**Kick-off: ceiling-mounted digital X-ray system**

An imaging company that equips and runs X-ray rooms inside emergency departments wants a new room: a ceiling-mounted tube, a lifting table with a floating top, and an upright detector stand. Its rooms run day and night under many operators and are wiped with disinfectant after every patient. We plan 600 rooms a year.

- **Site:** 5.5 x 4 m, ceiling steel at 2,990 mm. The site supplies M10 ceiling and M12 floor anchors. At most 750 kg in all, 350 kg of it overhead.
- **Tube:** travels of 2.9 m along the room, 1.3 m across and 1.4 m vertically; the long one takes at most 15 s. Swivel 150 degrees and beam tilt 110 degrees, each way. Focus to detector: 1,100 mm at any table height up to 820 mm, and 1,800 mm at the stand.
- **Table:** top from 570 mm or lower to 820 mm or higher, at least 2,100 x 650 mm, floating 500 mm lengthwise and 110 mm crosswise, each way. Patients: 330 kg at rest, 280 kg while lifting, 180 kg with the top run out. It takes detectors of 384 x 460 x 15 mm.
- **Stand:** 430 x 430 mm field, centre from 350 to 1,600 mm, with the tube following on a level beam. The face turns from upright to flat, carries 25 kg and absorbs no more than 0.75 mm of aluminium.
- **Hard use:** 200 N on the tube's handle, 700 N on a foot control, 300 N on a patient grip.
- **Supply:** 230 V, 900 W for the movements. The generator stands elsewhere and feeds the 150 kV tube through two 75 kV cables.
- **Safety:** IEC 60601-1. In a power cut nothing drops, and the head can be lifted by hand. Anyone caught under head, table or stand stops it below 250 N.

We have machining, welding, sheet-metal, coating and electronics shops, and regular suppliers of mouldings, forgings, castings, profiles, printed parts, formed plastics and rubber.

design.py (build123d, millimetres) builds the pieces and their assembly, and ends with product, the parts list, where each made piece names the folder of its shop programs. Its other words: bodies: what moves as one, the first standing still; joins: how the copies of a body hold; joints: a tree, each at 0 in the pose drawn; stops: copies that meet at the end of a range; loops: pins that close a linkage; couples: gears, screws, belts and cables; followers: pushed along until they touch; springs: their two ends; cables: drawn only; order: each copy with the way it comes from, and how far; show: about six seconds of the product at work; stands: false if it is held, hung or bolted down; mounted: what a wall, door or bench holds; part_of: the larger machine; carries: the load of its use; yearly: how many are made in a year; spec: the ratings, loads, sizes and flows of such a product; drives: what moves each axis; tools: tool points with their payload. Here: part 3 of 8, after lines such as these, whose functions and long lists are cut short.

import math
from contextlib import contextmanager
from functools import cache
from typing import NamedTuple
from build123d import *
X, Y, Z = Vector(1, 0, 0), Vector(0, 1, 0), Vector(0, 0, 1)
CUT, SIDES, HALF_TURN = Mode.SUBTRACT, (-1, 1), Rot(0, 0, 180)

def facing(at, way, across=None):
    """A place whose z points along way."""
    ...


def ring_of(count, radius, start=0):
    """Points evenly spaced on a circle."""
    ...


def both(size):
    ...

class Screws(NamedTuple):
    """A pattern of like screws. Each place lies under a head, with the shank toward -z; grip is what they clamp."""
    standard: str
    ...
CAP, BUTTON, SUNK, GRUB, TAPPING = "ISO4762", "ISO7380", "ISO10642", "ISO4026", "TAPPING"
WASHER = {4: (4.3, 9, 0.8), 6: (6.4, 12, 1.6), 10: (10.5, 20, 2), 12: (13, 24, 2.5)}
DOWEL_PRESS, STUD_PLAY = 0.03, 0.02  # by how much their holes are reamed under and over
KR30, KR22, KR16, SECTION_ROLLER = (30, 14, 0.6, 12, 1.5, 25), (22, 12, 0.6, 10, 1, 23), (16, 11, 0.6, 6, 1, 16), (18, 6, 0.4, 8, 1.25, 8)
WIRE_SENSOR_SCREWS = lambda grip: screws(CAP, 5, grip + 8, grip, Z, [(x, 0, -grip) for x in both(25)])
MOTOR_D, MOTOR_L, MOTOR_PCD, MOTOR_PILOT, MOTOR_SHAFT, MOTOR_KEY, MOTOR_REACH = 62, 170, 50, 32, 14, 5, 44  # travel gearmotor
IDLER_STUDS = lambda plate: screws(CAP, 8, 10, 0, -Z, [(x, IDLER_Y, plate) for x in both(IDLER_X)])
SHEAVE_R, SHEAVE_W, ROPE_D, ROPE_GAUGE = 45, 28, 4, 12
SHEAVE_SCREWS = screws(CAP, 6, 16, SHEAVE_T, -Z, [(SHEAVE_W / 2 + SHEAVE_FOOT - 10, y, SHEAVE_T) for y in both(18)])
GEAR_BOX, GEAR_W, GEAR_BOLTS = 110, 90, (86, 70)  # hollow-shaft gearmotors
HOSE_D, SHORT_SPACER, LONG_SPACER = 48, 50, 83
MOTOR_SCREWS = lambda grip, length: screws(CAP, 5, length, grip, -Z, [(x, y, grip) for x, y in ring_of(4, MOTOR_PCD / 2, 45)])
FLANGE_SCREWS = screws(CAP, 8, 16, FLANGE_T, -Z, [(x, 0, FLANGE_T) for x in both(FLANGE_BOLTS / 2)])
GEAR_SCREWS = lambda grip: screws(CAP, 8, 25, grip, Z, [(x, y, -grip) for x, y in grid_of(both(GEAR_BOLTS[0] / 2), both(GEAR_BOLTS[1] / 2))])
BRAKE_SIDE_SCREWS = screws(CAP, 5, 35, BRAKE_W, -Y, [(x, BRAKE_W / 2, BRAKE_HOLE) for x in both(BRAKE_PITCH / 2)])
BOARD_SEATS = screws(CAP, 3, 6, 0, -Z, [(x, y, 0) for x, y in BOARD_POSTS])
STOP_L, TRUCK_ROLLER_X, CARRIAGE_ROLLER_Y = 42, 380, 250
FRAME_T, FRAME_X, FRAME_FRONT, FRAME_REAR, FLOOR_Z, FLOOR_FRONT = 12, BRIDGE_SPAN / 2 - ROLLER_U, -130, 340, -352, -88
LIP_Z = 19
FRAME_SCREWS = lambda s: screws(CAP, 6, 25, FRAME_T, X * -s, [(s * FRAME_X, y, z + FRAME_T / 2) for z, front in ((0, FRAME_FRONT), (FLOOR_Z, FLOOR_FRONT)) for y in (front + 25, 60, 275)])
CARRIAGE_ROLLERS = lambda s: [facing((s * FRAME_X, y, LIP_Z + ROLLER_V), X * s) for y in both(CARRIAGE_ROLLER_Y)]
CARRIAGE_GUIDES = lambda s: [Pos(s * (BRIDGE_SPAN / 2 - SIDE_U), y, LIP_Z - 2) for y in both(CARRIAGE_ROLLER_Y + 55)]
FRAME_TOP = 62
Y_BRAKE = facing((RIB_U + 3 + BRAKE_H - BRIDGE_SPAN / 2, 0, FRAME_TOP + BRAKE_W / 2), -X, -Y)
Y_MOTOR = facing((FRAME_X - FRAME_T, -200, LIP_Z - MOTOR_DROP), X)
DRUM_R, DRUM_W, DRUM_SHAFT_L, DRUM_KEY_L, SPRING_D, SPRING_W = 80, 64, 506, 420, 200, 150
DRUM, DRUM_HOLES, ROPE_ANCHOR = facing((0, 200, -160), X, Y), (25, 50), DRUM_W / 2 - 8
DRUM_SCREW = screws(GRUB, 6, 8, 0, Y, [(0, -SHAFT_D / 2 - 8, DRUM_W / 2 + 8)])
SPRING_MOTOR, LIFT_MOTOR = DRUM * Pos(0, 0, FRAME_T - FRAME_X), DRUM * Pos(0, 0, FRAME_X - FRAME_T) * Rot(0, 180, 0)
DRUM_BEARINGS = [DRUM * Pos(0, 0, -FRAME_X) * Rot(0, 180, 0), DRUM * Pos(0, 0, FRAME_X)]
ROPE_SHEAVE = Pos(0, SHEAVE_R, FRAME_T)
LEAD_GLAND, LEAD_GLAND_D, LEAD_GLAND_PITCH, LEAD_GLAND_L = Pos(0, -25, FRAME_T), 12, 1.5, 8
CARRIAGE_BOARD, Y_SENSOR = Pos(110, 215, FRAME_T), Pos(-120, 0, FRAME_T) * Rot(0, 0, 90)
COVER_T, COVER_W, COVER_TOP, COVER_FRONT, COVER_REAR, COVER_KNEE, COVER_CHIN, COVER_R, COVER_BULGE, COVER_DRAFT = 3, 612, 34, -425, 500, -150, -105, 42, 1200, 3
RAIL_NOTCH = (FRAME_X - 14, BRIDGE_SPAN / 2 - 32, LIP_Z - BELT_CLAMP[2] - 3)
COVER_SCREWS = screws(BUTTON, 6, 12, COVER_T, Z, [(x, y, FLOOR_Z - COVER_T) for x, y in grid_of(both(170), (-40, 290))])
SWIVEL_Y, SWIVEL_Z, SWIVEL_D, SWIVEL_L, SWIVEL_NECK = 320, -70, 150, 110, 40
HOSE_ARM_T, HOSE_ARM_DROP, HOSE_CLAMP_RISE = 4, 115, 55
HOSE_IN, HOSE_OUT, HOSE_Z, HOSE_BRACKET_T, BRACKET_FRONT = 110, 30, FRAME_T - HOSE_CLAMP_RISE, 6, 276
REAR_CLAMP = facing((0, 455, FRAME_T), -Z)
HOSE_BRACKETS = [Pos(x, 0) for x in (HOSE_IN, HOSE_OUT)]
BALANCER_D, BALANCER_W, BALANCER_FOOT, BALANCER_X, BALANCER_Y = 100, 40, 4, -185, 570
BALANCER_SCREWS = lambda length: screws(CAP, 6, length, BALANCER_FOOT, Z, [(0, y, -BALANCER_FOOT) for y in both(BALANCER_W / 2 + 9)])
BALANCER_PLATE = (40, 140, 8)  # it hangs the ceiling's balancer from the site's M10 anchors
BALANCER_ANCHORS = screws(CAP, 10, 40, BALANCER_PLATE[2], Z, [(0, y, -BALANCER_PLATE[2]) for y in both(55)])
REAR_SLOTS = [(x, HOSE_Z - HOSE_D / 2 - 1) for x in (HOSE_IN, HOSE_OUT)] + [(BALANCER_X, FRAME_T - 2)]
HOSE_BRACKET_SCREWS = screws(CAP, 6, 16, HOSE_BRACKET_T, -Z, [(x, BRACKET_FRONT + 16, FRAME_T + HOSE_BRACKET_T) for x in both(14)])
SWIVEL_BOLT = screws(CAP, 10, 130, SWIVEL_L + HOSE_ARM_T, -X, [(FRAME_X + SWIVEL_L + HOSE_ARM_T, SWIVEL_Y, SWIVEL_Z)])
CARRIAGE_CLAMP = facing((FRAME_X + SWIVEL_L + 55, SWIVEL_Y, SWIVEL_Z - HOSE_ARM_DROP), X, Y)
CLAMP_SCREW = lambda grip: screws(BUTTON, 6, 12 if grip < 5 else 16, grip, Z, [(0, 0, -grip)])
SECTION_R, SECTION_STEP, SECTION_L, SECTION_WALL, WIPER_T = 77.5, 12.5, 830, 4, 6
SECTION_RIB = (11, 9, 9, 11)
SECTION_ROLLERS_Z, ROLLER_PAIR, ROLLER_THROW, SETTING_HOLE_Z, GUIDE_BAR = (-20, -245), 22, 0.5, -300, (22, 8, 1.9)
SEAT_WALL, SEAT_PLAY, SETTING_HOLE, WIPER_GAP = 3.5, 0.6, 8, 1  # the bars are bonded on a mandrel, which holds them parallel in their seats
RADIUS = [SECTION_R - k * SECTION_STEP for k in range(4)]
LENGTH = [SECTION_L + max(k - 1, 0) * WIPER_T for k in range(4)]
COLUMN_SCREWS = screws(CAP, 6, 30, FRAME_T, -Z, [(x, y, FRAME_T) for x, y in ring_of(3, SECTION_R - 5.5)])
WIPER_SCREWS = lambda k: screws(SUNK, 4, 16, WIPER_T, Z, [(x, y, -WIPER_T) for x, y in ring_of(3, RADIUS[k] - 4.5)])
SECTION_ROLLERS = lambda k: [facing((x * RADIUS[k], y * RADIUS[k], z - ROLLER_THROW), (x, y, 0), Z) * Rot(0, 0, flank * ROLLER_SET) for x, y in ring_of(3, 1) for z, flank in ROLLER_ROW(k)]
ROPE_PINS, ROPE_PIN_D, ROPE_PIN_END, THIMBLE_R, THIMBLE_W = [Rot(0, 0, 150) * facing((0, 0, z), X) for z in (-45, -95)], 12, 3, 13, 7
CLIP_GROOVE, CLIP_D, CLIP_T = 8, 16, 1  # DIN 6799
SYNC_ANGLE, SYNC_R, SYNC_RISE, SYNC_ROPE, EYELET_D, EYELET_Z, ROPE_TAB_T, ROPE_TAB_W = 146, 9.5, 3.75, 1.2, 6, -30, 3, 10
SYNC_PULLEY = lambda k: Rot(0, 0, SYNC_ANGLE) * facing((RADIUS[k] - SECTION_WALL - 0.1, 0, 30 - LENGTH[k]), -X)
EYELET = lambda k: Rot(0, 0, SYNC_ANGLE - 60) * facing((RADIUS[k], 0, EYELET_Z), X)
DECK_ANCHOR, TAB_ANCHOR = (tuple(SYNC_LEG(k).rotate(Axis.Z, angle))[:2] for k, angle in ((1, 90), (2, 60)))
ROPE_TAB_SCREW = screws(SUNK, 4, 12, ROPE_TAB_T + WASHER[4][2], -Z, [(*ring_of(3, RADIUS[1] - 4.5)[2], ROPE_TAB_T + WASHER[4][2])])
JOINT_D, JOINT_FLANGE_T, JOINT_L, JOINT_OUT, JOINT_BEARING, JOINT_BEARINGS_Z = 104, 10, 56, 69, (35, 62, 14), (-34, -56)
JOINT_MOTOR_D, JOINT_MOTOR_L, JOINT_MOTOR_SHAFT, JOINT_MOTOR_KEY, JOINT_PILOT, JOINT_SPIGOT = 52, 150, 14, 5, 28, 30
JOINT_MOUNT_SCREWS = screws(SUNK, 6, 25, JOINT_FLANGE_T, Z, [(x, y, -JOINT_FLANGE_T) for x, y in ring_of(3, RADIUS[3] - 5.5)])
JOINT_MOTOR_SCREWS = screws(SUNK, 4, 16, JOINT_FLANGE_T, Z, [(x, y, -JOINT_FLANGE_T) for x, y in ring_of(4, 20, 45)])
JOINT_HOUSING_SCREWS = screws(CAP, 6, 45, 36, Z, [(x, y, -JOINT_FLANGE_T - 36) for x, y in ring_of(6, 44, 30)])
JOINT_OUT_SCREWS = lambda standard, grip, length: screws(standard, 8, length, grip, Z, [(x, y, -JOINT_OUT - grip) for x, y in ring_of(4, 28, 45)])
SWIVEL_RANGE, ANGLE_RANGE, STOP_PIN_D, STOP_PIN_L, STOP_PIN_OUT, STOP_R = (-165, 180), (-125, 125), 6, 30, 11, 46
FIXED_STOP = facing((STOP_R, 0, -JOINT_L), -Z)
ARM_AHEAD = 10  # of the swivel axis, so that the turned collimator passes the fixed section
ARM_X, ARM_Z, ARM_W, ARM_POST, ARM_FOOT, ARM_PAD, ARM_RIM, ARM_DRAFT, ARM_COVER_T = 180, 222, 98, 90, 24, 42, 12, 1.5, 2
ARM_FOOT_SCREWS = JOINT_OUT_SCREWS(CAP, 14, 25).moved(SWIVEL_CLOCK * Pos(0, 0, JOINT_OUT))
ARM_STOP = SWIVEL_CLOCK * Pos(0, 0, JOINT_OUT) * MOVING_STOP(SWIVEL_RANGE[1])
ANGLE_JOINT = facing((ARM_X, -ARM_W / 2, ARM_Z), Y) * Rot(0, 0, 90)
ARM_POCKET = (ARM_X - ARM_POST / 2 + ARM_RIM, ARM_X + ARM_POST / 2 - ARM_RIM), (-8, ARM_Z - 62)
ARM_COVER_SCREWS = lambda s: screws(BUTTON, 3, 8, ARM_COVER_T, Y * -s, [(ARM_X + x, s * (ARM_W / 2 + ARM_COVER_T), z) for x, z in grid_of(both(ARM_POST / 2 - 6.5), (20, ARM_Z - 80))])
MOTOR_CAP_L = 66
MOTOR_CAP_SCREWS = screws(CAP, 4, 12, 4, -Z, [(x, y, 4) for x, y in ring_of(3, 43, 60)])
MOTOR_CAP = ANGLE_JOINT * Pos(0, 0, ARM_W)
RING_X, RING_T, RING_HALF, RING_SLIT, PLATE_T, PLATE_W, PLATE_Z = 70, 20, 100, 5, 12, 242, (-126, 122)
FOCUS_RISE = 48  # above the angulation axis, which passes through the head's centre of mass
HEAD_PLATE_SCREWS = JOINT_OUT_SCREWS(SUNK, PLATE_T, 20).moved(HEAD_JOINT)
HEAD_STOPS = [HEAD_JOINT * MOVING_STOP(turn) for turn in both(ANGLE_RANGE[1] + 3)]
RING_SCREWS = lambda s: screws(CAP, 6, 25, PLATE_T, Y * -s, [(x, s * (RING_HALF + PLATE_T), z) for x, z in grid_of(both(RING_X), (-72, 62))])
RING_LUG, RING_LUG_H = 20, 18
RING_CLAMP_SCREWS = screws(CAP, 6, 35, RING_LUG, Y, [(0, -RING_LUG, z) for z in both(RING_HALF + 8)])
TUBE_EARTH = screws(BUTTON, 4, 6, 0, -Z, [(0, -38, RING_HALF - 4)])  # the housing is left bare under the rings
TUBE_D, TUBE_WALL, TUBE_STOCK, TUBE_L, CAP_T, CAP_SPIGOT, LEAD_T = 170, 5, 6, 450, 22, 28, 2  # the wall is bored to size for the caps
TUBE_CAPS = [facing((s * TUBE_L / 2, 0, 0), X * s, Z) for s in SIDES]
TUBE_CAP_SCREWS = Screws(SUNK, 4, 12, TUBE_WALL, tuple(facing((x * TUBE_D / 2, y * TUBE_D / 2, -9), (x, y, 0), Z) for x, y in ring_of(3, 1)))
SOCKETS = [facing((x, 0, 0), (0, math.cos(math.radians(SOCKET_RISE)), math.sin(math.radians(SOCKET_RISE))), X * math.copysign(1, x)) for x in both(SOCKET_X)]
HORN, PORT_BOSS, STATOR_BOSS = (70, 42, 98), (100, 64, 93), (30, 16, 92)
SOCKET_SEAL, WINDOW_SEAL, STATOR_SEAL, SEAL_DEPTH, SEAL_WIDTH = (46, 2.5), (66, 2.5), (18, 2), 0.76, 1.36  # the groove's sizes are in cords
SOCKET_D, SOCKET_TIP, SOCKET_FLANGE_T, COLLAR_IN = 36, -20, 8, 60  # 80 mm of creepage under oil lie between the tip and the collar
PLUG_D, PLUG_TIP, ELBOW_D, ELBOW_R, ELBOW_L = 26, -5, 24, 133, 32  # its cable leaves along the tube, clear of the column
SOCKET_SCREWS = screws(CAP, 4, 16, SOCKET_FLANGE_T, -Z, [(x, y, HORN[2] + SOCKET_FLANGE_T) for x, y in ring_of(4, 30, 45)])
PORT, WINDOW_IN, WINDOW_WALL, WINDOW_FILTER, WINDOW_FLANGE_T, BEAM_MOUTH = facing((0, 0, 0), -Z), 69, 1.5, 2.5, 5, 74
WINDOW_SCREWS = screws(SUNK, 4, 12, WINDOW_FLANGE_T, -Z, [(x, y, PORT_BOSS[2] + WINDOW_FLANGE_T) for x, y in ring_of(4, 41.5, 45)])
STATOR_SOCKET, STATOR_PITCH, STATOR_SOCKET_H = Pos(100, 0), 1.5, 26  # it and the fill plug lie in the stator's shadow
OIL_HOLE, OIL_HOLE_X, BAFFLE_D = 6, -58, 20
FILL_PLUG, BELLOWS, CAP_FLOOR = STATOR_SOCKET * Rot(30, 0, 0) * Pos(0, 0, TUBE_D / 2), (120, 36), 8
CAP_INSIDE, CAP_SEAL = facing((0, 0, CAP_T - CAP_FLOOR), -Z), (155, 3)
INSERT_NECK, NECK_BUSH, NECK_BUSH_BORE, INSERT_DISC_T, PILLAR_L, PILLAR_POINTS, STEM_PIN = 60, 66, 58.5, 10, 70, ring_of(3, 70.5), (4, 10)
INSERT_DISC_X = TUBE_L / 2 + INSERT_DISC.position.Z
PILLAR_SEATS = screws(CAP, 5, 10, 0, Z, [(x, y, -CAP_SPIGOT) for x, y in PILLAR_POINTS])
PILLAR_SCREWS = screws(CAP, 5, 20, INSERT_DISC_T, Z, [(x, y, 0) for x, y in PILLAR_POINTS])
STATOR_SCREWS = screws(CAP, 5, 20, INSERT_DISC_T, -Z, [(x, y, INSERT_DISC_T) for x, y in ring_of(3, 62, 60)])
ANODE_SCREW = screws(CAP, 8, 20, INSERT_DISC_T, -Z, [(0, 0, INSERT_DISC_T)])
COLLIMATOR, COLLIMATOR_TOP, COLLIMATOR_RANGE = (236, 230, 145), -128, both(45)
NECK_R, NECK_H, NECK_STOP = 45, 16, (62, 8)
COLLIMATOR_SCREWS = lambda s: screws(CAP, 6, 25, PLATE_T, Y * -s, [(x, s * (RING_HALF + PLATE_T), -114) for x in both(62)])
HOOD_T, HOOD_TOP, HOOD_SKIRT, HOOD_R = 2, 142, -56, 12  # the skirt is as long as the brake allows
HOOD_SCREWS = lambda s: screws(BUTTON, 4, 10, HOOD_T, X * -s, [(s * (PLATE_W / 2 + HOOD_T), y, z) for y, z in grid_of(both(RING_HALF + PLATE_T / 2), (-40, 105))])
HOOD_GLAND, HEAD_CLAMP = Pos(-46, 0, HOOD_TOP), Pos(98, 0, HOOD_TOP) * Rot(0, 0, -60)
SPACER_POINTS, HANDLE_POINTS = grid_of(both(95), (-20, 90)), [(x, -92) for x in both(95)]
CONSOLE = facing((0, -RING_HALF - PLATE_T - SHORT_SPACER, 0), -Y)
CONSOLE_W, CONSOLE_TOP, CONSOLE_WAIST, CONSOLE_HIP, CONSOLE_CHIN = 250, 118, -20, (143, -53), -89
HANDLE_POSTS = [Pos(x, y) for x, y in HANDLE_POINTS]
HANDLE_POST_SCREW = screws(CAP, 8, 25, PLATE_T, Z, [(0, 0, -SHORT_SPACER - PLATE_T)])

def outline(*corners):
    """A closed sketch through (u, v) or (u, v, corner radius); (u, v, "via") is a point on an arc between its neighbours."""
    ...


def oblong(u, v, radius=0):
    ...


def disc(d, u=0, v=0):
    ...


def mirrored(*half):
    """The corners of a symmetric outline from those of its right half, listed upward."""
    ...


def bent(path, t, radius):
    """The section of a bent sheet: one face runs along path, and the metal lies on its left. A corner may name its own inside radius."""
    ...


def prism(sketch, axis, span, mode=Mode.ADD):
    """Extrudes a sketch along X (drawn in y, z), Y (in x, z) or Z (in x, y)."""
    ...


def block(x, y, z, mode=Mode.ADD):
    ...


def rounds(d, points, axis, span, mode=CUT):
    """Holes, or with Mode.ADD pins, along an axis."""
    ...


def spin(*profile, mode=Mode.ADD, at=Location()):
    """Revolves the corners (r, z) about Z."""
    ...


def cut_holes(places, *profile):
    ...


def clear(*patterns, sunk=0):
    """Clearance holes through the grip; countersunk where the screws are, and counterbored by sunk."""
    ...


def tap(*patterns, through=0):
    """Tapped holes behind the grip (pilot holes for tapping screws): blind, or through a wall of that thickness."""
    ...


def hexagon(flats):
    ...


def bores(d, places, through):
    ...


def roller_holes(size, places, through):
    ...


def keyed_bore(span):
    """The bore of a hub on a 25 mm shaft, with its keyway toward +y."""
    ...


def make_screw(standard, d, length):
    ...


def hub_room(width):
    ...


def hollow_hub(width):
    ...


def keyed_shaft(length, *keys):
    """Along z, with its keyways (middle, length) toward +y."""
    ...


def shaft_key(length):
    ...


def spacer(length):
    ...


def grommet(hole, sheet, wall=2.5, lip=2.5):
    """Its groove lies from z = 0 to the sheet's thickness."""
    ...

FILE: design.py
def side_plate(s):
    """The features that the carriage's two side plates share; each is drawn at its place on the carriage."""
    shelf, roller, end = LIP_Z - 2, CARRIAGE_ROLLER_Y + 35, FRAME_REAR
    prism(outline((FLOOR_FRONT, FLOOR_Z), (end - 10, FLOOR_Z), (end + 10, -60, 20), (end, shelf, 5), (roller, shelf, 3), (roller, FRAME_TOP, 10), (-roller, FRAME_TOP, 10), (-roller, shelf, 3), (15 - end, shelf, 5), (15 - end, -90, 40)),
          X, (s * FRAME_X, s * (FRAME_X - FRAME_T)))
    prism(outline((-60, -300, 20), (70, -300, 20), (70, -60, 20), (-140, -60, 20), (-140, -190, 20)), X, both(FRAME_X), CUT)
    rounds(44, [(DRUM.position.Y, DRUM.position.Z)], X, both(FRAME_X))
    clear(FRAME_SCREWS(s), GEAR_SCREWS(FRAME_T).moved(LIFT_MOTOR if s > 0 else SPRING_MOTOR))
    tap(FLANGE_SCREWS.moved(DRUM_BEARINGS[s > 0]), through=FRAME_T)
    roller_holes(KR30, CARRIAGE_ROLLERS(s), FRAME_T)
    tap(Screws(CAP, KR16[3], KR16[5], 0, tuple(CARRIAGE_GUIDES(s))))


@cache
def make_left_side_plate():
    with BuildPart() as part:
        side_plate(-1)
        tap(BRAKE_SIDE_SCREWS.moved(Y_BRAKE))
    return part.part


@cache
def make_right_side_plate():
    with BuildPart() as part:
        side_plate(1)
        clear(MOTOR_SCREWS(FRAME_T, 20).moved(Y_MOTOR))
        rounds(MOTOR_PILOT + 0.5, [(Y_MOTOR.position.Y, Y_MOTOR.position.Z)], X, both(FRAME_X))
        tap(SWIVEL_BOLT, IDLER_STUDS(FRAME_T).moved(Y_MOTOR), through=FRAME_T)
    return part.part


@cache
def make_carriage_deck():
    with BuildPart() as part:
        block(both(FRAME_X - FRAME_T), (FRAME_FRONT, FRAME_REAR - 30), (0, FRAME_T))
        prism(oblong(both(16), (-14, 2 * SHEAVE_R + 25), 12), Z, (0, FRAME_T), CUT)
        prism(oblong((-180, -60), (130, 270), 20), Z, (0, FRAME_T), CUT)
        prism(oblong((110, 190), (-90, 130), 20), Z, (0, FRAME_T), CUT)
        bores(LEAD_GLAND_D, [LEAD_GLAND], FRAME_T)
        rounds(2.5, [DECK_ANCHOR], Z, (0, FRAME_T))
        clear(COLUMN_SCREWS.moved(Rot(0, 0, 30)))
        tap(SHEAVE_SCREWS.moved(ROPE_SHEAVE, ROPE_SHEAVE * HALF_TURN), BOARD_SEATS.moved(CARRIAGE_BOARD), HOSE_BRACKET_SCREWS.moved(*HOSE_BRACKETS, Pos(BALANCER_X, 0)), through=FRAME_T)
        clear(WIRE_SENSOR_SCREWS(FRAME_T).moved(Y_SENSOR))
        tap(*map(FRAME_SCREWS, SIDES))
    return part.part


@cache
def make_lead_gland():
    with BuildPart() as part:
        r = LEAD_GLAND_D / 2
        spin((0, -LEAD_GLAND_L), (r, -LEAD_GLAND_L), (r, 20, 2), (0, 20))
        for span in ((0, 4), (7, 16)):  # the body and the cap nut
            prism(hexagon(15), Z, span)
        rounds(6.5, [(0, 0)], Z, (-LEAD_GLAND_L, 20))
    return part.part


@cache
def make_carriage_floor():
    with BuildPart() as part:
        span = (FLOOR_Z, FLOOR_Z + FRAME_T)
        block(both(FRAME_X - FRAME_T), (FLOOR_FRONT, FRAME_REAR - 30), span)
        rounds(2 * SECTION_R + 0.5, [(0, 0)], Z, span)
        prism(oblong(both(150), (115, 255), 30), Z, span, CUT)
        tap(COVER_SCREWS, through=FRAME_T)
        tap(*map(FRAME_SCREWS, SIDES))
    return part.part


@cache
def make_rope_drum():
    with BuildPart() as part:
        w, r = DRUM_W / 2, DRUM_R - ROPE_D / 2  # its helical grooves are left off
        spin((5, -w), (r + 9, -w), (r + 9, 5 - w), (r, 5 - w), (r, w - 5), (r + 9, w - 5), (r + 9, w), (21, w), (21, w + 16), (5, w + 16))
        keyed_bore((-w, w + 16))
        rounds(DRUM_HOLES[0], ring_of(6, DRUM_HOLES[1]), Z, both(w))
        rounds(ROPE_D + 0.5, [(0, z) for z in both(ROPE_ANCHOR)], X, (DRUM_HOLES[1], DRUM_R))  # the ropes end in stops behind these
        tap(DRUM_SCREW._replace(grip=-1), through=10)
    return part.part


@cache
def make_drum_shaft():
    return keyed_shaft(DRUM_SHAFT_L, (0, DRUM_KEY_L))


@cache
def make_drum_key():
    return shaft_key(DRUM_KEY_L)


@cache
def make_spring_motor():
    with BuildPart() as part:
        spin((0, 0), (SPRING_D / 2, 0, 4), (SPRING_D / 2, SPRING_W, 4), (0, SPRING_W))
        hub_room(SPRING_W)
        tap(GEAR_SCREWS(10))
    return part.part


@cache
def make_spring_motor_arbor():
    return hollow_hub(SPRING_W)

@cache
def make_lift_gearmotor():
    """Its mounting face lies at z = 0, and the motor points toward -x."""
    with BuildPart() as part:
        prism(oblong(both(GEAR_BOX / 2), both(GEAR_BOX / 2), 12), Z, (0, GEAR_W))
        rounds(76, [(0, GEAR_W / 2)], X, (-GEAR_BOX / 2 - 80, 0), Mode.ADD)
        hub_room(GEAR_W)
        tap(GEAR_SCREWS(10))
    return part.part


@cache
def make_lift_gearmotor_hub():
    return hollow_hub(GEAR_W)


@cache
def cover_body(inset):
    """The carriage cover as a solid, inset from its skin."""
    lean, low, top = math.tan(math.radians(COVER_DRAFT)), FLOOR_Z - COVER_T + inset, COVER_TOP + 60
    drop = lambda z: (COVER_TOP - z) * lean + inset
    knee = COVER_FRONT + (COVER_TOP - COVER_KNEE) * lean
    run, rise = COVER_CHIN - knee, COVER_KNEE - FLOOR_Z + COVER_T
    chin = COVER_CHIN + inset * (math.hypot(run, rise) - run) / rise
    with BuildPart() as part:
        prism(outline(*mirrored((COVER_W / 2 - drop(low), low), (COVER_W / 2 - drop(top), top))), Y, both(600))
        prism(outline((chin, low), (COVER_REAR - drop(low), low), (COVER_REAR - drop(top), top), (chin - (top - low) * run / rise, top)), X, both(COVER_W), Mode.INTERSECT)
        spin((0, low - 1), (COVER_BULGE - drop(low - 1), low - 1), (COVER_BULGE - drop(top + 1), top + 1), (0, top + 1), mode=Mode.INTERSECT, at=Pos(0, COVER_FRONT + COVER_BULGE) * Rot(0, 0, 90))
        fillet([edge for edge in part.edges() if edge.center().Z < top - 1], COVER_R - inset)
    return part.part


@cache
def make_carriage_cover():
    """The hoses lie in slots, so that it goes up over the column with them in place."""
    with BuildPart() as part:
        add(cover_body(0))
        add(cover_body(COVER_T), mode=CUT)
        block(both(COVER_W), both(600), (COVER_TOP, 200), CUT)
        for s in SIDES:
            block((s * RAIL_NOTCH[0], s * RAIL_NOTCH[1]), both(600), (RAIL_NOTCH[2], 200), CUT)
        rounds(2 * SECTION_R + 6, [(0, 0)], Z, (FLOOR_Z - 10, FLOOR_Z + 10))
        rounds(SWIVEL_NECK + 2, [(SWIVEL_Y, SWIVEL_Z)], X, (FRAME_X, COVER_W))
        r = HOSE_D / 2 + 1
        for x, low in REAR_SLOTS:
            block((x - r, x + r), (FRAME_REAR, 600), (low, 200), CUT)
        clear(COVER_SCREWS)
    return part.part


@cache
def make_hose_swivel():
    with BuildPart() as part:
        r, neck = SWIVEL_D / 2, COVER_W / 2 - FRAME_X
        spin((5.5, 0), (SWIVEL_NECK / 2, 0), (SWIVEL_NECK / 2, neck), (r, neck), (r, SWIVEL_L, 8), (5.5, SWIVEL_L))
    return part.part


@cache
def make_hose_arm():
    """Drawn about the swivel's bolt."""
    with BuildPart() as part:
        prism(bent([(0, 22), (0, -45), (55 - HOSE_ARM_T, -85), (55 - HOSE_ARM_T, -HOSE_ARM_DROP - 18)], HOSE_ARM_T, 4), Y, both(20))
        seat = Pos(FRAME_X + SWIVEL_L, SWIVEL_Y, SWIVEL_Z)
        clear(SWIVEL_BOLT._replace(grip=HOSE_ARM_T).seen_from(seat), CLAMP_SCREW(HOSE_ARM_T).moved(CARRIAGE_CLAMP).seen_from(seat))
    return part.part


def rear_bracket(end):
    prism(oblong(both(HOSE_D / 2 - 1), (BRACKET_FRONT, end), 8), Z, (FRAME_T, FRAME_T + HOSE_BRACKET_T))
    clear(HOSE_BRACKET_SCREWS)


@cache
def make_hose_bracket():
    with BuildPart() as part:
        rear_bracket(REAR_CLAMP.position.Y + 15)
        clear(CLAMP_SCREW(HOSE_BRACKET_T).moved(REAR_CLAMP))
    return part.part


@cache
def make_balancer_bracket():
    with BuildPart() as part:
        rear_bracket(BALANCER_Y + BALANCER_W)
        tap(BALANCER_SCREWS(10).moved(Pos(0, BALANCER_Y, FRAME_T)), through=HOSE_BRACKET_T)
    return part.part


@cache
def make_balancer_plate():
    """It hangs from z = 0."""
    with BuildPart() as part:
        width, length, t = BALANCER_PLATE
        prism(oblong(both(width / 2), both(length / 2), 5), Z, (-t, 0))
        clear(BALANCER_ANCHORS)
        tap(BALANCER_SCREWS(10).moved(Pos(0, 0, -t)), through=t)
    return part.part


@cache
def make_hose_balancer():
    """It hangs from z = 0."""
    with BuildPart() as part:
        r = BALANCER_D / 2
        prism(oblong(both(20), both(BALANCER_W / 2 + 18), 5), Z, (-BALANCER_FOOT, 0))
        prism(oblong(both(15), (-r, -1)) + disc(BALANCER_D, 0, -r - BALANCER_FOOT), Y, both(BALANCER_W / 2))
        clear(BALANCER_SCREWS(10))
    return part.part


@cache
def make_hose_guide():
    """The hose runs through its flared ring."""
    with BuildPart() as part:
        rounds(22, [(0, 0)], Z, (0, 28), Mode.ADD)
        r = HOSE_D / 2 + 2
        spin((r + 3, -22), (r + 7, -22, 1), (r + 7, 22, 1), (r + 3, 22), (r, 0, "via"), at=facing((0, 0, HOSE_CLAMP_RISE), Y))
        tap(CLAMP_SCREW(2))
    return part.part


@cache
def make_hose_clamp():
    with BuildPart() as part:
        rounds(22, [(0, 0)], Z, (0, 30), Mode.ADD)
        r = HOSE_D / 2 + 0.5
        spin((r, -22), (r + 7, -22, 2), (r + 7, -8), (r + 4, -8), (r + 4, 8), (r + 7, 8), (r + 7, 22, 2), (r, 22), at=facing((0, 0, HOSE_CLAMP_RISE), Y))
        rounds(2 * r, [(0, HOSE_CLAMP_RISE)], Y, both(30))
        tap(CLAMP_SCREW(2))
    return part.part


def telescope_section(k):
    """A telescope section hangs from z = 0. Three ribs take its screws, and three seats between them the guide bars."""
    r, bore = RADIUS[k], RADIUS[k] - SECTION_WALL
    with BuildSketch() as sketch:
        Circle(r)
        Circle(bore, mode=CUT)
        with PolarLocations(r - 1 - (SECTION_RIB[k] - 1) / 2, 3):
            Rectangle(SECTION_RIB[k] - 1, 14)
        if k < 3:
            with PolarLocations(bore - 1.75, 3, 60):
                Rectangle(4.5, GUIDE_BAR[0] + 6)
        fillet([corner for corner in sketch.vertices() if abs(math.hypot(corner.X, corner.Y) - bore) < 0.01 and abs(corner.Y) > 0.01], 1)
        if k < 3:
            with PolarLocations(r - SEAT_WALL - 4, 3, 60):
                Rectangle(8, GUIDE_BAR[0] + SEAT_PLAY, mode=CUT)
    with BuildPart() as part:
        prism(sketch.sketch, Z, (-LENGTH[k], 0))
        foot = Pos(0, 0, -LENGTH[k])
        tap((WIPER_SCREWS(k) if k < 3 else JOINT_MOUNT_SCREWS).moved(foot))
        if k:
            tap(Screws(CAP, SECTION_ROLLER[3], SECTION_ROLLER[5], 0, tuple(SECTION_ROLLERS(k))), through=SECTION_RIB[k] + 0.5)
        else:
            tap(COLUMN_SCREWS)
        if k < 3:
            bores(SETTING_HOLE, [facing((x * r, y * r, SETTING_HOLE_Z), (x, y, 0), Z) for x, y in ring_of(3, 1, 60)], SEAT_WALL)
        if k in (1, 2):
            tap(Screws(CAP, 4, SECTION_WALL, 0, (SYNC_PULLEY(k),)), through=SECTION_WALL + 1)
        if k == 1:
            tap(ROPE_TAB_SCREW)
        if k > 1:
            bores(EYELET_D, [EYELET(k)], SECTION_WALL + 1)
        if k == 3:
            bores(ROPE_PIN_D + STUD_PLAY, [at * Pos(0, 0, r) for at in ROPE_PINS], 2 * r)
    return part.part


@cache
def make_fixed_section():
    return telescope_section(0)


@cache
def make_second_section():
    return telescope_section(1)


@cache
def make_third_section():
    return telescope_section(2)


@cache
def make_inner_section():
    return telescope_section(3)


@cache
def make_guide_bar():
    with BuildPart() as part:
        w, h, t = GUIDE_BAR
        block((-h, 0), both(w / 2), (-SECTION_L, 0))
        block((-h, -t), both(w / 2 - t), (-SECTION_L, 0), CUT)
        rounds(SETTING_HOLE, [(0, SETTING_HOLE_Z)], X, (-t, 0))
    return part.part


@cache
def make_section_roller():
    """Its stud clamps an eccentric sleeve, which throws the roller toward +x."""
    d, width, shoulder, thread, _, length = SECTION_ROLLER
    with BuildPart() as part:
        spin((0, -length), (thread / 2 - 0.5, -length), (thread / 2, 0.5 - length), (thread / 2, 0), (0, 0))
        spin((0, 0), (0.8 * thread, 0), (0.8 * thread, shoulder), (d / 2, shoulder, 0.5), (d / 2, shoulder + width, 0.5), (0, shoulder + width), at=Pos(ROLLER_THROW, 0))
        prism(hexagon(thread / 2), Z, (shoulder + width - 3, shoulder + width), CUT)
    return part.part


@cache
def make_rope_eyelet():
    with BuildPart() as part:
        spin((1.2, -SECTION_WALL - 1, 0.8), (EYELET_D / 2, -SECTION_WALL - 1), (EYELET_D / 2, 0), (4, 0), (4, 1.5), (1.2, 1.5, 1))
    return part.part


@cache
def make_rope_pulley():
    with BuildPart() as part:
        r, g = SYNC_R + 0.5, SYNC_ROPE / 2 + 0.1
        spin((0, -SECTION_WALL), (2, -SECTION_WALL), (2, 0), (3, 0), (3, 1.5), (r, 1.5), (r, SYNC_RISE - g), (SYNC_R - g, SYNC_RISE), (r, SYNC_RISE + g), (r, 6), (0, 6))
    return part.part


@cache
def make_rope_tab():
    with BuildPart() as part:
        root, tip, low = Vector(*tuple(ROPE_TAB_SCREW.places[0].position)[:2]), Vector(TAB_ANCHOR), WASHER[4][2]
        with BuildSketch(Plane.XY.offset(low)):
            SlotCenterPoint((root + tip) / 2, tip, ROPE_TAB_W)
        extrude(amount=ROPE_TAB_T)
        rounds(3, [TAB_ANCHOR], Z, (low, low + ROPE_TAB_T))
        clear(ROPE_TAB_SCREW)
    return part.part


def wiper(k):
    with BuildPart() as part:
        spin((RADIUS[k + 1] + WIPER_GAP, -WIPER_T), (RADIUS[k] + 1.5, -WIPER_T), (RADIUS[k] + 1.5, 0), (RADIUS[k + 1] + WIPER_GAP, 0))
        clear(WIPER_SCREWS(k))
    return part.part


@cache
def make_large_wiper():
    return wiper(0)


@cache
def make_middle_wiper():
    return wiper(1)


@cache
def make_small_wiper():
    return wiper(2)


@cache
def make_rope_pin():
    with BuildPart() as part:
        r, groove, end = ROPE_PIN_D / 2, (RADIUS[3], RADIUS[3] + CLIP_T + 0.1), RADIUS[3] + CLIP_T + ROPE_PIN_END
        half = [(r, groove[0]), (CLIP_GROOVE / 2, groove[0]), (CLIP_GROOVE / 2, groove[1]), (r, groove[1]), (r, end - 0.5), (r - 0.5, end), (0, end)]
        spin(*half, *((x, -z) for x, z in reversed(half)))
    return part.part


@cache
def make_pin_clip():
    with BuildPart() as part:
        prism(disc(CLIP_D) - disc(CLIP_GROOVE), Z, (0, CLIP_T))
        block((0, CLIP_D), both(CLIP_GROOVE / 2 - 0.5), (0, CLIP_T), CUT)
    return part.part


@cache
def make_rope_thimble():
    with BuildPart() as part:
        bore, w, g = ROPE_PIN_D / 2 + 0.1, THIMBLE_W / 2, ROPE_D / 2 + 0.2
        spin((bore, -w), (THIMBLE_R, -w), (THIMBLE_R, -g), (THIMBLE_R - g, 0, "via"), (THIMBLE_R, g), (THIMBLE_R, w), (bore, w))
    return part.part


@cache
def make_joint_flange():
    with BuildPart() as part:
        t, r, pilot = JOINT_FLANGE_T, JOINT_D / 2, JOINT_PILOT / 2 + 0.03
        spin((pilot, -t), (r, -t), (r, -1), (r - 1, 0), (pilot + 0.5, 0), (pilot, -0.5))
        clear(JOINT_MOUNT_SCREWS, JOINT_MOTOR_SCREWS)
        tap(JOINT_HOUSING_SCREWS, through=t)
    return part.part


@cache
def make_joint_housing():
    with BuildPart() as part:
        r, seat, (upper, lower), top = JOINT_D / 2, JOINT_BEARING[1] / 2 - 0.01, JOINT_BEARINGS_Z, -JOINT_FLANGE_T
        spin((seat + 0.5, lower), (r - 1, lower), (r, lower + 1), (r, top), (seat + 0.5, top), (seat, top - 0.5), (seat, upper), (seat - 3, upper),
             (seat - 3, lower + JOINT_BEARING[2]), (seat, lower + JOINT_BEARING[2]), (seat, lower + 0.5))
        clear(JOINT_HOUSING_SCREWS, sunk=10)
        bores(STOP_PIN_D - DOWEL_PRESS, [FIXED_STOP], JOINT_L)
    return part.part


@cache
def make_stop_pin():
    """It stands out of the face z = 0."""
    with BuildPart() as part:
        r, low = STOP_PIN_D / 2, STOP_PIN_OUT - STOP_PIN_L
        spin((0, low), (r - 0.5, low), (r, low + 1.5), (r, STOP_PIN_OUT, 0.5), (0, STOP_PIN_OUT))
    return part.part


@cache
def make_joint_shaft():
    with BuildPart() as part:
        r, bore, top, out, spigot = JOINT_BEARING[0] / 2, JOINT_MOTOR_SHAFT / 2, -JOINT_FLANGE_T - 1, -JOINT_OUT, JOINT_SPIGOT / 2 - 0.05
        nut = JOINT_BEARINGS_Z[0] + JOINT_BEARING[2]
        spin((bore, out - 3), (spigot - 0.5, out - 3), (spigot, out - 2.5), (spigot, out), (36, out), (36, -JOINT_L - 1), (21, -JOINT_L - 1), (21, -JOINT_L), (r, -JOINT_L),
             (r, nut - 3), (r - 1.2, nut - 3), (r - 1.2, nut), (r, nut), (r, top - 1.2), (r - 1.2, top), (bore, top))
        block((0, bore + 2.3), both(JOINT_MOTOR_KEY / 2), (out - 3, top), CUT)
        tap(JOINT_OUT_SCREWS(CAP, 10, 20), through=12)
    return part.part


def bearing_ring(d0, d1, width):
    with BuildPart() as part:
        spin((d0 / 2, 0), (d1 / 2, 0), (d1 / 2, width), (d0 / 2, width))
    return part.part


@cache
def make_joint_bearing_inner():
    return bearing_ring(JOINT_BEARING[0], 44, JOINT_BEARING[2])


@cache
def make_joint_bearing_outer():
    return bearing_ring(44.1, *JOINT_BEARING[1:])


@cache
def make_shaft_nut():
    with BuildPart() as part:
        spin((17.5, 0), (22, 0), (26, 2), (26, 8), (17.5, 8))
        with PolarLocations(26, 4):
            Box(5, 5, 20, mode=CUT)
    return part.part


@cache
def make_joint_gearmotor():
    with BuildPart() as part:
        r, shaft = JOINT_MOTOR_D / 2, JOINT_MOTOR_SHAFT / 2 + 0.05
        spin((0, 20), (shaft, 20), (shaft, -3), (JOINT_PILOT / 2, -3), (JOINT_PILOT / 2, 0), (r, 0), (r, 65), (r - 3, 65), (r - 3, JOINT_MOTOR_L, 2), (0, JOINT_MOTOR_L))
        tap(JOINT_MOTOR_SCREWS)
    return part.part


@cache
def make_joint_gearmotor_shaft():
    with BuildPart() as part:
        r = JOINT_MOTOR_SHAFT / 2
        spin((0, -40), (r - 0.5, -40), (r, -39.5), (r, 19.9), (0, 19.9))
        block((0, r + 2), both(JOINT_MOTOR_KEY / 2 - 0.01), (-38, -12))
    return part.part


@cache
def arm_casting(stock):
    """The cranked arm as cast, parted at y = 0, with stock on its two sides and its pad."""
    x0, x1, r = ARM_X - ARM_POST / 2, ARM_X + ARM_POST / 2, JOINT_D / 2
    neck = ARM_Z - math.sqrt(r * r - ARM_POST**2 / 4)
    side = outline((-ARM_W / 2, -ARM_FOOT - 2, 5), (x1, -ARM_FOOT - 2, 30), (x1, neck), (ARM_X, ARM_Z + r, "via"), (x0, neck), (x0, -2, 45), (ARM_PAD + 12, -2, 8), (ARM_PAD - 2 * stock, stock + 4, 2), (-ARM_W / 2, stock + 4, 3))
    with BuildPart() as part:
        extrude(Plane.XZ * side, ARM_W / 2 + stock, taper=ARM_DRAFT)
        extrude(Plane.XZ.offset(ARM_W / 2 + stock) * (-oblong(*ARM_POCKET, 14)), ARM_W / 2 + stock - ARM_RIM / 2, taper=2 * ARM_DRAFT, mode=CUT)
        fillet(part.edges().filter_by_position(Axis.Y, -ARM_RIM / 2 - 0.1, 0.1 - ARM_RIM / 2), 4)
        mirror(about=Plane.XZ)
    return part.part


@cache
def make_swivel_arm():
    with BuildPart() as part:
        add(arm_casting(0))
        block(both(ARM_PAD + 20), both(ARM_W), (0, 10), CUT)
        block((-ARM_W, 3 - ARM_W / 2), both(ARM_W), both(ARM_W), CUT)  # where the gate was
        rounds(JOINT_MOTOR_D + 4, [(ARM_X, ARM_Z)], Y, both(ARM_W))
        rounds(JOINT_SPIGOT, [(0, ARM_AHEAD)], Z, (-ARM_FOOT - 5, 0))
        clear(ARM_FOOT_SCREWS, sunk=15)
        bores(STOP_PIN_D - DOWEL_PRESS, [ARM_STOP], ARM_FOOT + 5)
        tap(JOINT_MOUNT_SCREWS.moved(ANGLE_JOINT), MOTOR_CAP_SCREWS.moved(MOTOR_CAP), *map(ARM_COVER_SCREWS, SIDES))
    return part.part


@cache
def make_arm_cover():
    with BuildPart() as part:
        prism(oblong(both(ARM_POST / 2 - 1.5), (ARM_POCKET[1][0] - 4, ARM_POCKET[1][1] + 6), 18), Y, (0, ARM_COVER_T))
        clear(ARM_COVER_SCREWS(1).moved(Pos(-ARM_X, -ARM_W / 2)))
    return part.part


@cache
def make_motor_cap():
    with BuildPart() as part:
        r = JOINT_MOTOR_D / 2 + 6
        spin((r, 0), (JOINT_D / 2 - 2, 0), (JOINT_D / 2 - 2, 4), (r + 4, 4), (r + 4, MOTOR_CAP_L, 6), (8, MOTOR_CAP_L), (8, MOTOR_CAP_L - 4), (r, MOTOR_CAP_L - 4))
        clear(MOTOR_CAP_SCREWS)
    return part.part


def head_plate(s):
    prism(oblong(both(PLATE_W / 2), PLATE_Z, 5), Y, (s * RING_HALF, s * (RING_HALF + PLATE_T)))
    clear(RING_SCREWS(s), COLLIMATOR_SCREWS(s))
    tap(*map(HOOD_SCREWS, SIDES))


@cache
def make_head_back_plate():
    with BuildPart() as part:
        head_plate(1)
        rounds(JOINT_SPIGOT + 0.3, [(0, -FOCUS_RISE)], Y, both(PLATE_W))
        bores(STOP_PIN_D - DOWEL_PRESS, HEAD_STOPS, PLATE_T)
        prism(oblong(both(80), (74, PLATE_Z[1] + 20), 15), Y, both(PLATE_W), CUT)
        clear(HEAD_PLATE_SCREWS)
    return part.part


@cache
def make_head_front_plate():
    with BuildPart() as part:
        head_plate(-1)
        prism(oblong(both(50), (-85, 105), 20), Y, both(PLATE_W), CUT)
        rounds(5, SPACER_POINTS, Y, both(PLATE_W))
        clear(HANDLE_POST_SCREW.moved(*HANDLE_POSTS).moved(CONSOLE))
    return part.part


def ring_half(s):
    """What the two halves of a ring share; this one lies toward y = s."""
    h, slit, lug = RING_HALF, RING_SLIT / 2, RING_HALF + RING_LUG_H
    corners = (slit, -lug), (RING_LUG, -lug, 3), (RING_LUG, -h, 2), (h, -h, 5), (h, 78, 5), (60, h - 4, 10), (RING_LUG, h - 4, 2), (RING_LUG, lug, 3), (slit, lug)
    prism(outline(*((s * y, *rest) for y, *rest in corners)), X, both(RING_T / 2))
    rounds(TUBE_D, [(0, 0)], X, both(RING_T))
    tap(RING_SCREWS(s).moved(Pos(RING_X, 0)))


@cache
def make_clamp_ring():
    with BuildPart() as part:
        ring_half(1)
        tap(RING_CLAMP_SCREWS, through=RING_LUG + 1)
    return part.part


@cache
def make_ring_cap():
    with BuildPart() as part:
        ring_half(-1)
        clear(RING_CLAMP_SCREWS)
        tap(TUBE_EARTH)
    return part.part


def tube_openings():
    for places, d in ((SOCKETS, HORN[1]), ([PORT], PORT_BOSS[1]), ([STATOR_SOCKET], STATOR_BOSS[1] + 1)):
        cut_holes(places, (0, 0), (d / 2, 0), (d / 2, TUBE_D), (0, TUBE_D))
    tap(Screws(GRUB, 10, 8, 0, (FILL_PLUG,)), through=TUBE_STOCK + LEAD_T + 1)


def saddle_boss(size, *tapped):
    """It stands along z on the housing, whose axis is x."""
    d, bore, face = size
    with BuildPart() as part:
        prism(disc(d) - disc(bore), Z, (0, face))
        rounds(TUBE_D, [(0, 0)], X, both(d))
        for pattern in tapped:
            tap(pattern)
    return part.part


@cache
def make_socket_horn():
    return saddle_boss(HORN, SOCKET_SCREWS)


@cache
def make_port_boss():
    return saddle_boss(PORT_BOSS, WINDOW_SCREWS)


@cache
def make_stator_boss():
    return saddle_boss(STATOR_BOSS)


def seal_groove(seal, face):
    bore, cord = seal
    r, half = (bore + cord) / 2, SEAL_WIDTH * cord / 2
    spin((r - half, face), (r + half, face), (r + half, face + SEAL_DEPTH * cord), (r - half, face + SEAL_DEPTH * cord), mode=CUT)


def o_ring(bore, cord):
    with BuildPart() as part:
        Torus((bore + cord) / 2, cord / 2)
    return part.part


@cache
def make_socket_seal():
    return o_ring(*SOCKET_SEAL)


@cache
def make_window_seal():
    return o_ring(*WINDOW_SEAL)


@cache
def make_stator_seal():
    return o_ring(*STATOR_SEAL)


@cache
def make_tube_housing():
    with BuildPart() as part:
        r, end = TUBE_D / 2, TUBE_L / 2
        half = [(r - TUBE_STOCK, end - CAP_SPIGOT - 2), (r - TUBE_WALL, end - CAP_SPIGOT - 1), (r - TUBE_WALL, end - 1.5), (r - TUBE_WALL + 0.6, end), (r - 0.5, end), (r, end - 0.5)]
        spin(*half, *((x, -z) for x, z in reversed(half)), at=facing((0, 0, 0), X))
        tube_openings()
        clear(TUBE_CAP_SCREWS._replace(grip=TUBE_WALL + 1).moved(*TUBE_CAPS))
    return part.part


@cache
def make_lead_lining():
    with BuildPart() as part:
        bore = TUBE_D - 2 * TUBE_STOCK - 0.1
        prism(disc(bore) - disc(bore - 2 * LEAD_T), X, both(TUBE_L / 2 - CAP_SPIGOT - 1))
        tube_openings()
    return part.part


@cache
def make_tube_cap():
    with BuildPart() as part:
        r, fit_r = TUBE_D / 2, TUBE_D / 2 - TUBE_WALL - 0.1
        groove = [(fit_r, -24), (fit_r - 2.3, -24), (fit_r - 2.3, -20), (fit_r, -20)]  # for an O-ring 155 x 3
        spin((0, CAP_T - CAP_FLOOR), (fit_r - 16, CAP_T - CAP_FLOOR), (fit_r - 16, -CAP_SPIGOT), (fit_r - 1, -CAP_SPIGOT), (fit_r, 2 - CAP_SPIGOT), *groove, (fit_r, 0), (r, 0), (r, CAP_T, 16), (0, CAP_T))
        tap(TUBE_CAP_SCREWS, PILLAR_SEATS)
        tap(Screws(CAP, 6, CAP_FLOOR, 0, (CAP_INSIDE,)), through=CAP_FLOOR)
    return part.part


@cache
def make_oil_bellows():
    """The air behind its folds breathes through its hollow stud."""
    with BuildPart() as part:
        r, h = BELLOWS[0] / 2, BELLOWS[1]
        folds = [(r - 4 * (k % 2), 3 + k * (h - 3) / 6) for k in range(7)]
        spin((1, -CAP_FLOOR), (3, -CAP_FLOOR), (3, 0), (12, 0), (12, 3), *folds, (0, h), (0, 3), (1, 3))
    return part.part


@cache
def make_lead_disc():
    """A baffle bridges the hole by which the oil reaches the bellows."""
    with BuildPart() as part:
        inner = -CAP_SPIGOT - LEAD_T
        prism(disc(TUBE_D - 2 * (TUBE_STOCK + LEAD_T) - 0.6) - disc(OIL_HOLE, OIL_HOLE_X), Z, (inner, -CAP_SPIGOT))
        rounds(13, PILLAR_POINTS, Z, (inner, -CAP_SPIGOT))
        rounds(BAFFLE_D, [(OIL_HOLE_X, 0)], Z, (inner - 2 * LEAD_T, inner), Mode.ADD)
        block((OIL_HOLE_X - OIL_HOLE / 2 - 1, OIL_HOLE_X + OIL_HOLE / 2 + 1), both(BAFFLE_D), (inner - LEAD_T, inner), CUT)
    return part.part


@cache
def make_lead_collar():
    """It lines a horn, and shades the hole from the focal spot. No screw bears on it."""
    with BuildPart() as part:
        prism(disc(HORN[1] - 0.1) - disc(SOCKET_D + 0.4), Z, (COLLAR_IN, HORN[2] - 0.5))
    return part.part


@cache
def make_thermostat():
    with BuildPart() as part:
        spin((0, 0), (24, 0), (24, TUBE_D / 2 + 22, 9), (0, TUBE_D / 2 + 22))
        rounds(TUBE_D, [(0, 0)], X, both(TUBE_D))
    return part.part


@cache
def make_fill_plug():
    return make_screw(GRUB, 10, 8)


@cache
def make_cap_seal():
    return o_ring(*CAP_SEAL)


@cache
def make_insert_pillar():
    return spacer(PILLAR_L)


def insulating_disc():
    prism(disc(TUBE_D - 2 * (TUBE_STOCK + LEAD_T) - 0.3), Z, (0, INSERT_DISC_T))
    rounds(20, ring_of(6, 52, 30), Z, (0, INSERT_DISC_T))  # the oil passes here
    clear(PILLAR_SCREWS)


@cache
def make_insert_disc():
    with BuildPart() as part:
        insulating_disc()
        rounds(NECK_BUSH, [(0, 0)], Z, (0, INSERT_DISC_T))
    return part.part


@cache
def make_anode_disc():
    with BuildPart() as part:
        insulating_disc()
        clear(STATOR_SCREWS, ANODE_SCREW)
        rounds(STEM_PIN[0] + 0.2, [(STEM_PIN[1], 0)], Z, (0, INSERT_DISC_T))
    return part.part


@cache
def make_neck_bush():
    return grommet(NECK_BUSH, INSERT_DISC_T, (NECK_BUSH - NECK_BUSH_BORE) / 2)


@cache
def make_tube_insert():
    """A glass envelope, drawn from the face of its anode's stem, whose pin turns the focal spot toward the port."""
    with BuildPart() as part:
        n, focus = INSERT_NECK / 2, -INSERT_DISC_X
        end = 2 * focus - INSERT_DISC_T - 8
        spin((0, end), (n, end, 5), (n, focus - 75, 8), (62, focus - 55, 15), (62, focus + 25, 15), (n, focus + 42, 8), (n, -14, 6), (15, -14), (15, 0), (0, 0))
        rounds(STEM_PIN[0], [(STEM_PIN[1], 0)], Z, (0, 6), Mode.ADD)
        tap(ANODE_SCREW)
    return part.part

@cache
def make_anode_stator():
    """It stands on three feet, at z = 0."""
    with BuildPart() as part:
        n = INSERT_NECK / 2 + 2
        spin((n, -67), (56, -67, 5), (56, -51), (68, -51), (68, -18), (56, -18), (56, -4, 5), (n, -4))
        rounds(10, [tuple(at.position)[:2] for at in STATOR_SCREWS.places], Z, (-18, 0), Mode.ADD)
        tap(STATOR_SCREWS)
    return part.part


@cache
def make_cable_socket():
    with BuildPart() as part:
        r, (d, _, face) = SOCKET_D / 2, HORN
        spin((0, SOCKET_TIP), (r, SOCKET_TIP, 6), (r, face), (d / 2, face), (d / 2, face + SOCKET_FLANGE_T, 1), (PLUG_D / 2, face + SOCKET_FLANGE_T), (PLUG_D / 2, PLUG_TIP), (0, PLUG_TIP))
        seal_groove(SOCKET_SEAL, face)
        clear(SOCKET_SCREWS)
    return part.part


@cache
def make_cable_plug():
    """Its elbow points toward -x."""
    with BuildPart() as part:
        r, seat, top = PLUG_D / 2 - 0.05, HORN[2] + SOCKET_FLANGE_T, ELBOW_R + ELBOW_D / 2 + 1
        spin((0, PLUG_TIP), (r, PLUG_TIP), (r, seat), (23, seat), (23, seat + 12, 2), (16, seat + 12), (16, top, 10), (0, top))
        rounds(ELBOW_D, [(0, ELBOW_R)], X, (-ELBOW_L, 0), Mode.ADD)
    return part.part


@cache
def make_stator_socket():
    with BuildPart() as part:
        (d, thread, face), inner = STATOR_BOSS, TUBE_D / 2 - TUBE_STOCK
        spin((0, inner), (thread / 2, inner), (thread / 2, face), (d / 2 - 1, face), (d / 2 - 1, face + 6), (10, face + 6), (10, face + STATOR_SOCKET_H, 3), (0, face + STATOR_SOCKET_H))
        seal_groove(STATOR_SEAL, face)
    return part.part


@cache
def make_beam_window():
    with BuildPart() as part:
        (d, bore, face), floor = PORT_BOSS, WINDOW_IN + WINDOW_FILTER
        r, top = bore / 2 - 0.25, face + WINDOW_FLANGE_T
        spin((0, WINDOW_IN), (r, WINDOW_IN), (r, face), (d / 2, face), (d / 2, top), (r - WINDOW_WALL, top), (r - WINDOW_WALL, floor), (0, floor))
        seal_groove(WINDOW_SEAL, face)
        clear(WINDOW_SCREWS)
    return part.part


def collimator_neck(play, mode):
    r, top = NECK_R + play, COLLIMATOR_TOP + NECK_H + play
    spin((0, COLLIMATOR_TOP), (r, COLLIMATOR_TOP), (r, top - 6 - 2 * play), (r + 5, top - 6 - 2 * play), (r + 5, top), (0, top), mode=mode)


@cache
def make_collimator_flange():
    """Its pilot centres it on the beam window, and its slot ends the collimator's turn."""
    with BuildPart() as part:
        seat, (stop_r, stop_d) = -PORT_BOSS[2] - WINDOW_FLANGE_T, NECK_STOP
        block(both(78), both(RING_HALF), (COLLIMATOR_TOP + 0.1, -RING_HALF - 1))
        for s in SIDES:  # room for the rings' lugs
            prism(oblong((s * (RING_X - RING_T / 2 - 2), s * PLATE_W), both(RING_LUG + 14), 5), Z, (-RING_HALF - RING_LUG_H - 2, 0), CUT)
        rounds(PORT_BOSS[0] + 12, [(0, 0)], Z, (-RING_HALF - 1, seat + 4), Mode.ADD)
        rounds(PORT_BOSS[0] + 0.2, [(0, 0)], Z, (seat - 0.5, 0))
        rounds(BEAM_MOUTH, [(0, 0)], Z, (COLLIMATOR_TOP, 0))
        collimator_neck(0.05, CUT)
        with BuildSketch(Plane.XY.offset(COLLIMATOR_TOP)):
            SlotArc(Edge.make_circle(stop_r, start_angle=90 + COLLIMATOR_RANGE[0], end_angle=90 + COLLIMATOR_RANGE[1]), stop_d + 0.02)
        extrude(amount=stop_d + 1, mode=CUT)
        tap(*map(COLLIMATOR_SCREWS, SIDES))
    return part.part


@cache
def make_collimator():
    with BuildPart() as part:
        w, d, h = COLLIMATOR
        low = COLLIMATOR_TOP - h
        prism(oblong(both(w / 2), both(d / 2), 16), Z, (low, COLLIMATOR_TOP))
        for s in SIDES:  # the seam between the front cover and the case
            block((s * (w / 2 - 1.5), s * w), (-d / 2 + 30, -d / 2 + 31.5), (low, COLLIMATOR_TOP), CUT)
        prism(oblong(both(w), both(d)) - oblong(both(w / 2 - 1.5), both(d / 2 - 1.5), 14.5), Z, (low + 18, low + 19.5), CUT)  # the seam above the bottom frame
        rounds(12, [(16 - d / 2, low + z) for z in (75, 100)], X, (-w / 2 - 8, 4 - w / 2), Mode.ADD)  # two keys on its left side
        collimator_neck(0, Mode.ADD)
        spin((0, COLLIMATOR_TOP + NECK_H), (BEAM_MOUTH / 2, COLLIMATOR_TOP + NECK_H), (BEAM_MOUTH / 2 + 3, COLLIMATOR_TOP), (0, COLLIMATOR_TOP), mode=CUT)  # the beam enters here; the blades lie below
        rounds(NECK_STOP[1], [(0, NECK_STOP[0])], Z, (COLLIMATOR_TOP, COLLIMATOR_TOP + NECK_STOP[1]), Mode.ADD)
        block(both(80), both(80), (low, low + 4), CUT)
        for x in both(92):  # accessory rails
            block((x - 7, x + 7), both(d / 2 - 12), (low - 8, low))
        rounds(30, [(x, low + 62) for x in both(62)], Y, (-d / 2 - 12, -d / 2), Mode.ADD)
        rounds(12, [(0, low + 62)], Y, (-d / 2 - 4, -d / 2), Mode.ADD)
        rounds(16, [(d / 2 - 30, low + 30)], X, (w / 2, w / 2 + 12), Mode.ADD)  # the accessory rails' lock
        block((-50, -38), (-d / 2 + 6, -d / 2 + 14), (low - 20, low))  # the tape measure's tab
    return part.part


@cache
def make_head_hood():
    with BuildPart() as part:
        x, front, rear, t = PLATE_W / 2 + HOOD_T, -RING_HALF - PLATE_T - SHORT_SPACER + 1, RING_HALF + PLATE_T, HOOD_T
        prism(bent([(x, HOOD_SKIRT), (x, HOOD_TOP), (-x, HOOD_TOP), (-x, HOOD_SKIRT)], t, HOOD_R), Y, (front, rear))
        prism(oblong(both(TUBE_D / 2 + 3), (-TUBE_D - 50, TUBE_D / 2 + 3), TUBE_D / 2 + 3), X, both(PLATE_W), CUT)
        block(both(x - HOOD_R - 2 * t), (front, front + 2 * t), (HOOD_TOP - t, HOOD_TOP + 1), CUT)
        prism(bent([(front + 20, HOOD_TOP), (front, HOOD_TOP), (front, CONSOLE_TOP - 8)], t, t), X, both(x - HOOD_R - 2 * t))
        for s in SIDES:  # bend reliefs
            block((s * (x - HOOD_R - 2 * t), s * (x - HOOD_R - t)), (front, front + 3 * t), (HOOD_TOP - t, HOOD_TOP), CUT)
        rounds(HOSE_D + 4, [tuple(HOOD_GLAND.position)[:2]], Z, (HOOD_TOP - t, HOOD_TOP))
        clear(*map(HOOD_SCREWS, SIDES), CLAMP_SCREW(t).moved(HEAD_CLAMP))
    return part.part


def console_outline(inset=0):
    w, (x, y) = CONSOLE_W / 2, CONSOLE_HIP
    face = outline((-x, y), (0, CONSOLE_CHIN, "via"), (x, y), (w, CONSOLE_WAIST), (w, CONSOLE_TOP), (-w, CONSOLE_TOP), (-w, CONSOLE_WAIST))
    face = face.fillet_2d(9, face.vertices())
    return Face(face.outer_wire().offset_2d(-inset)) if inset else face
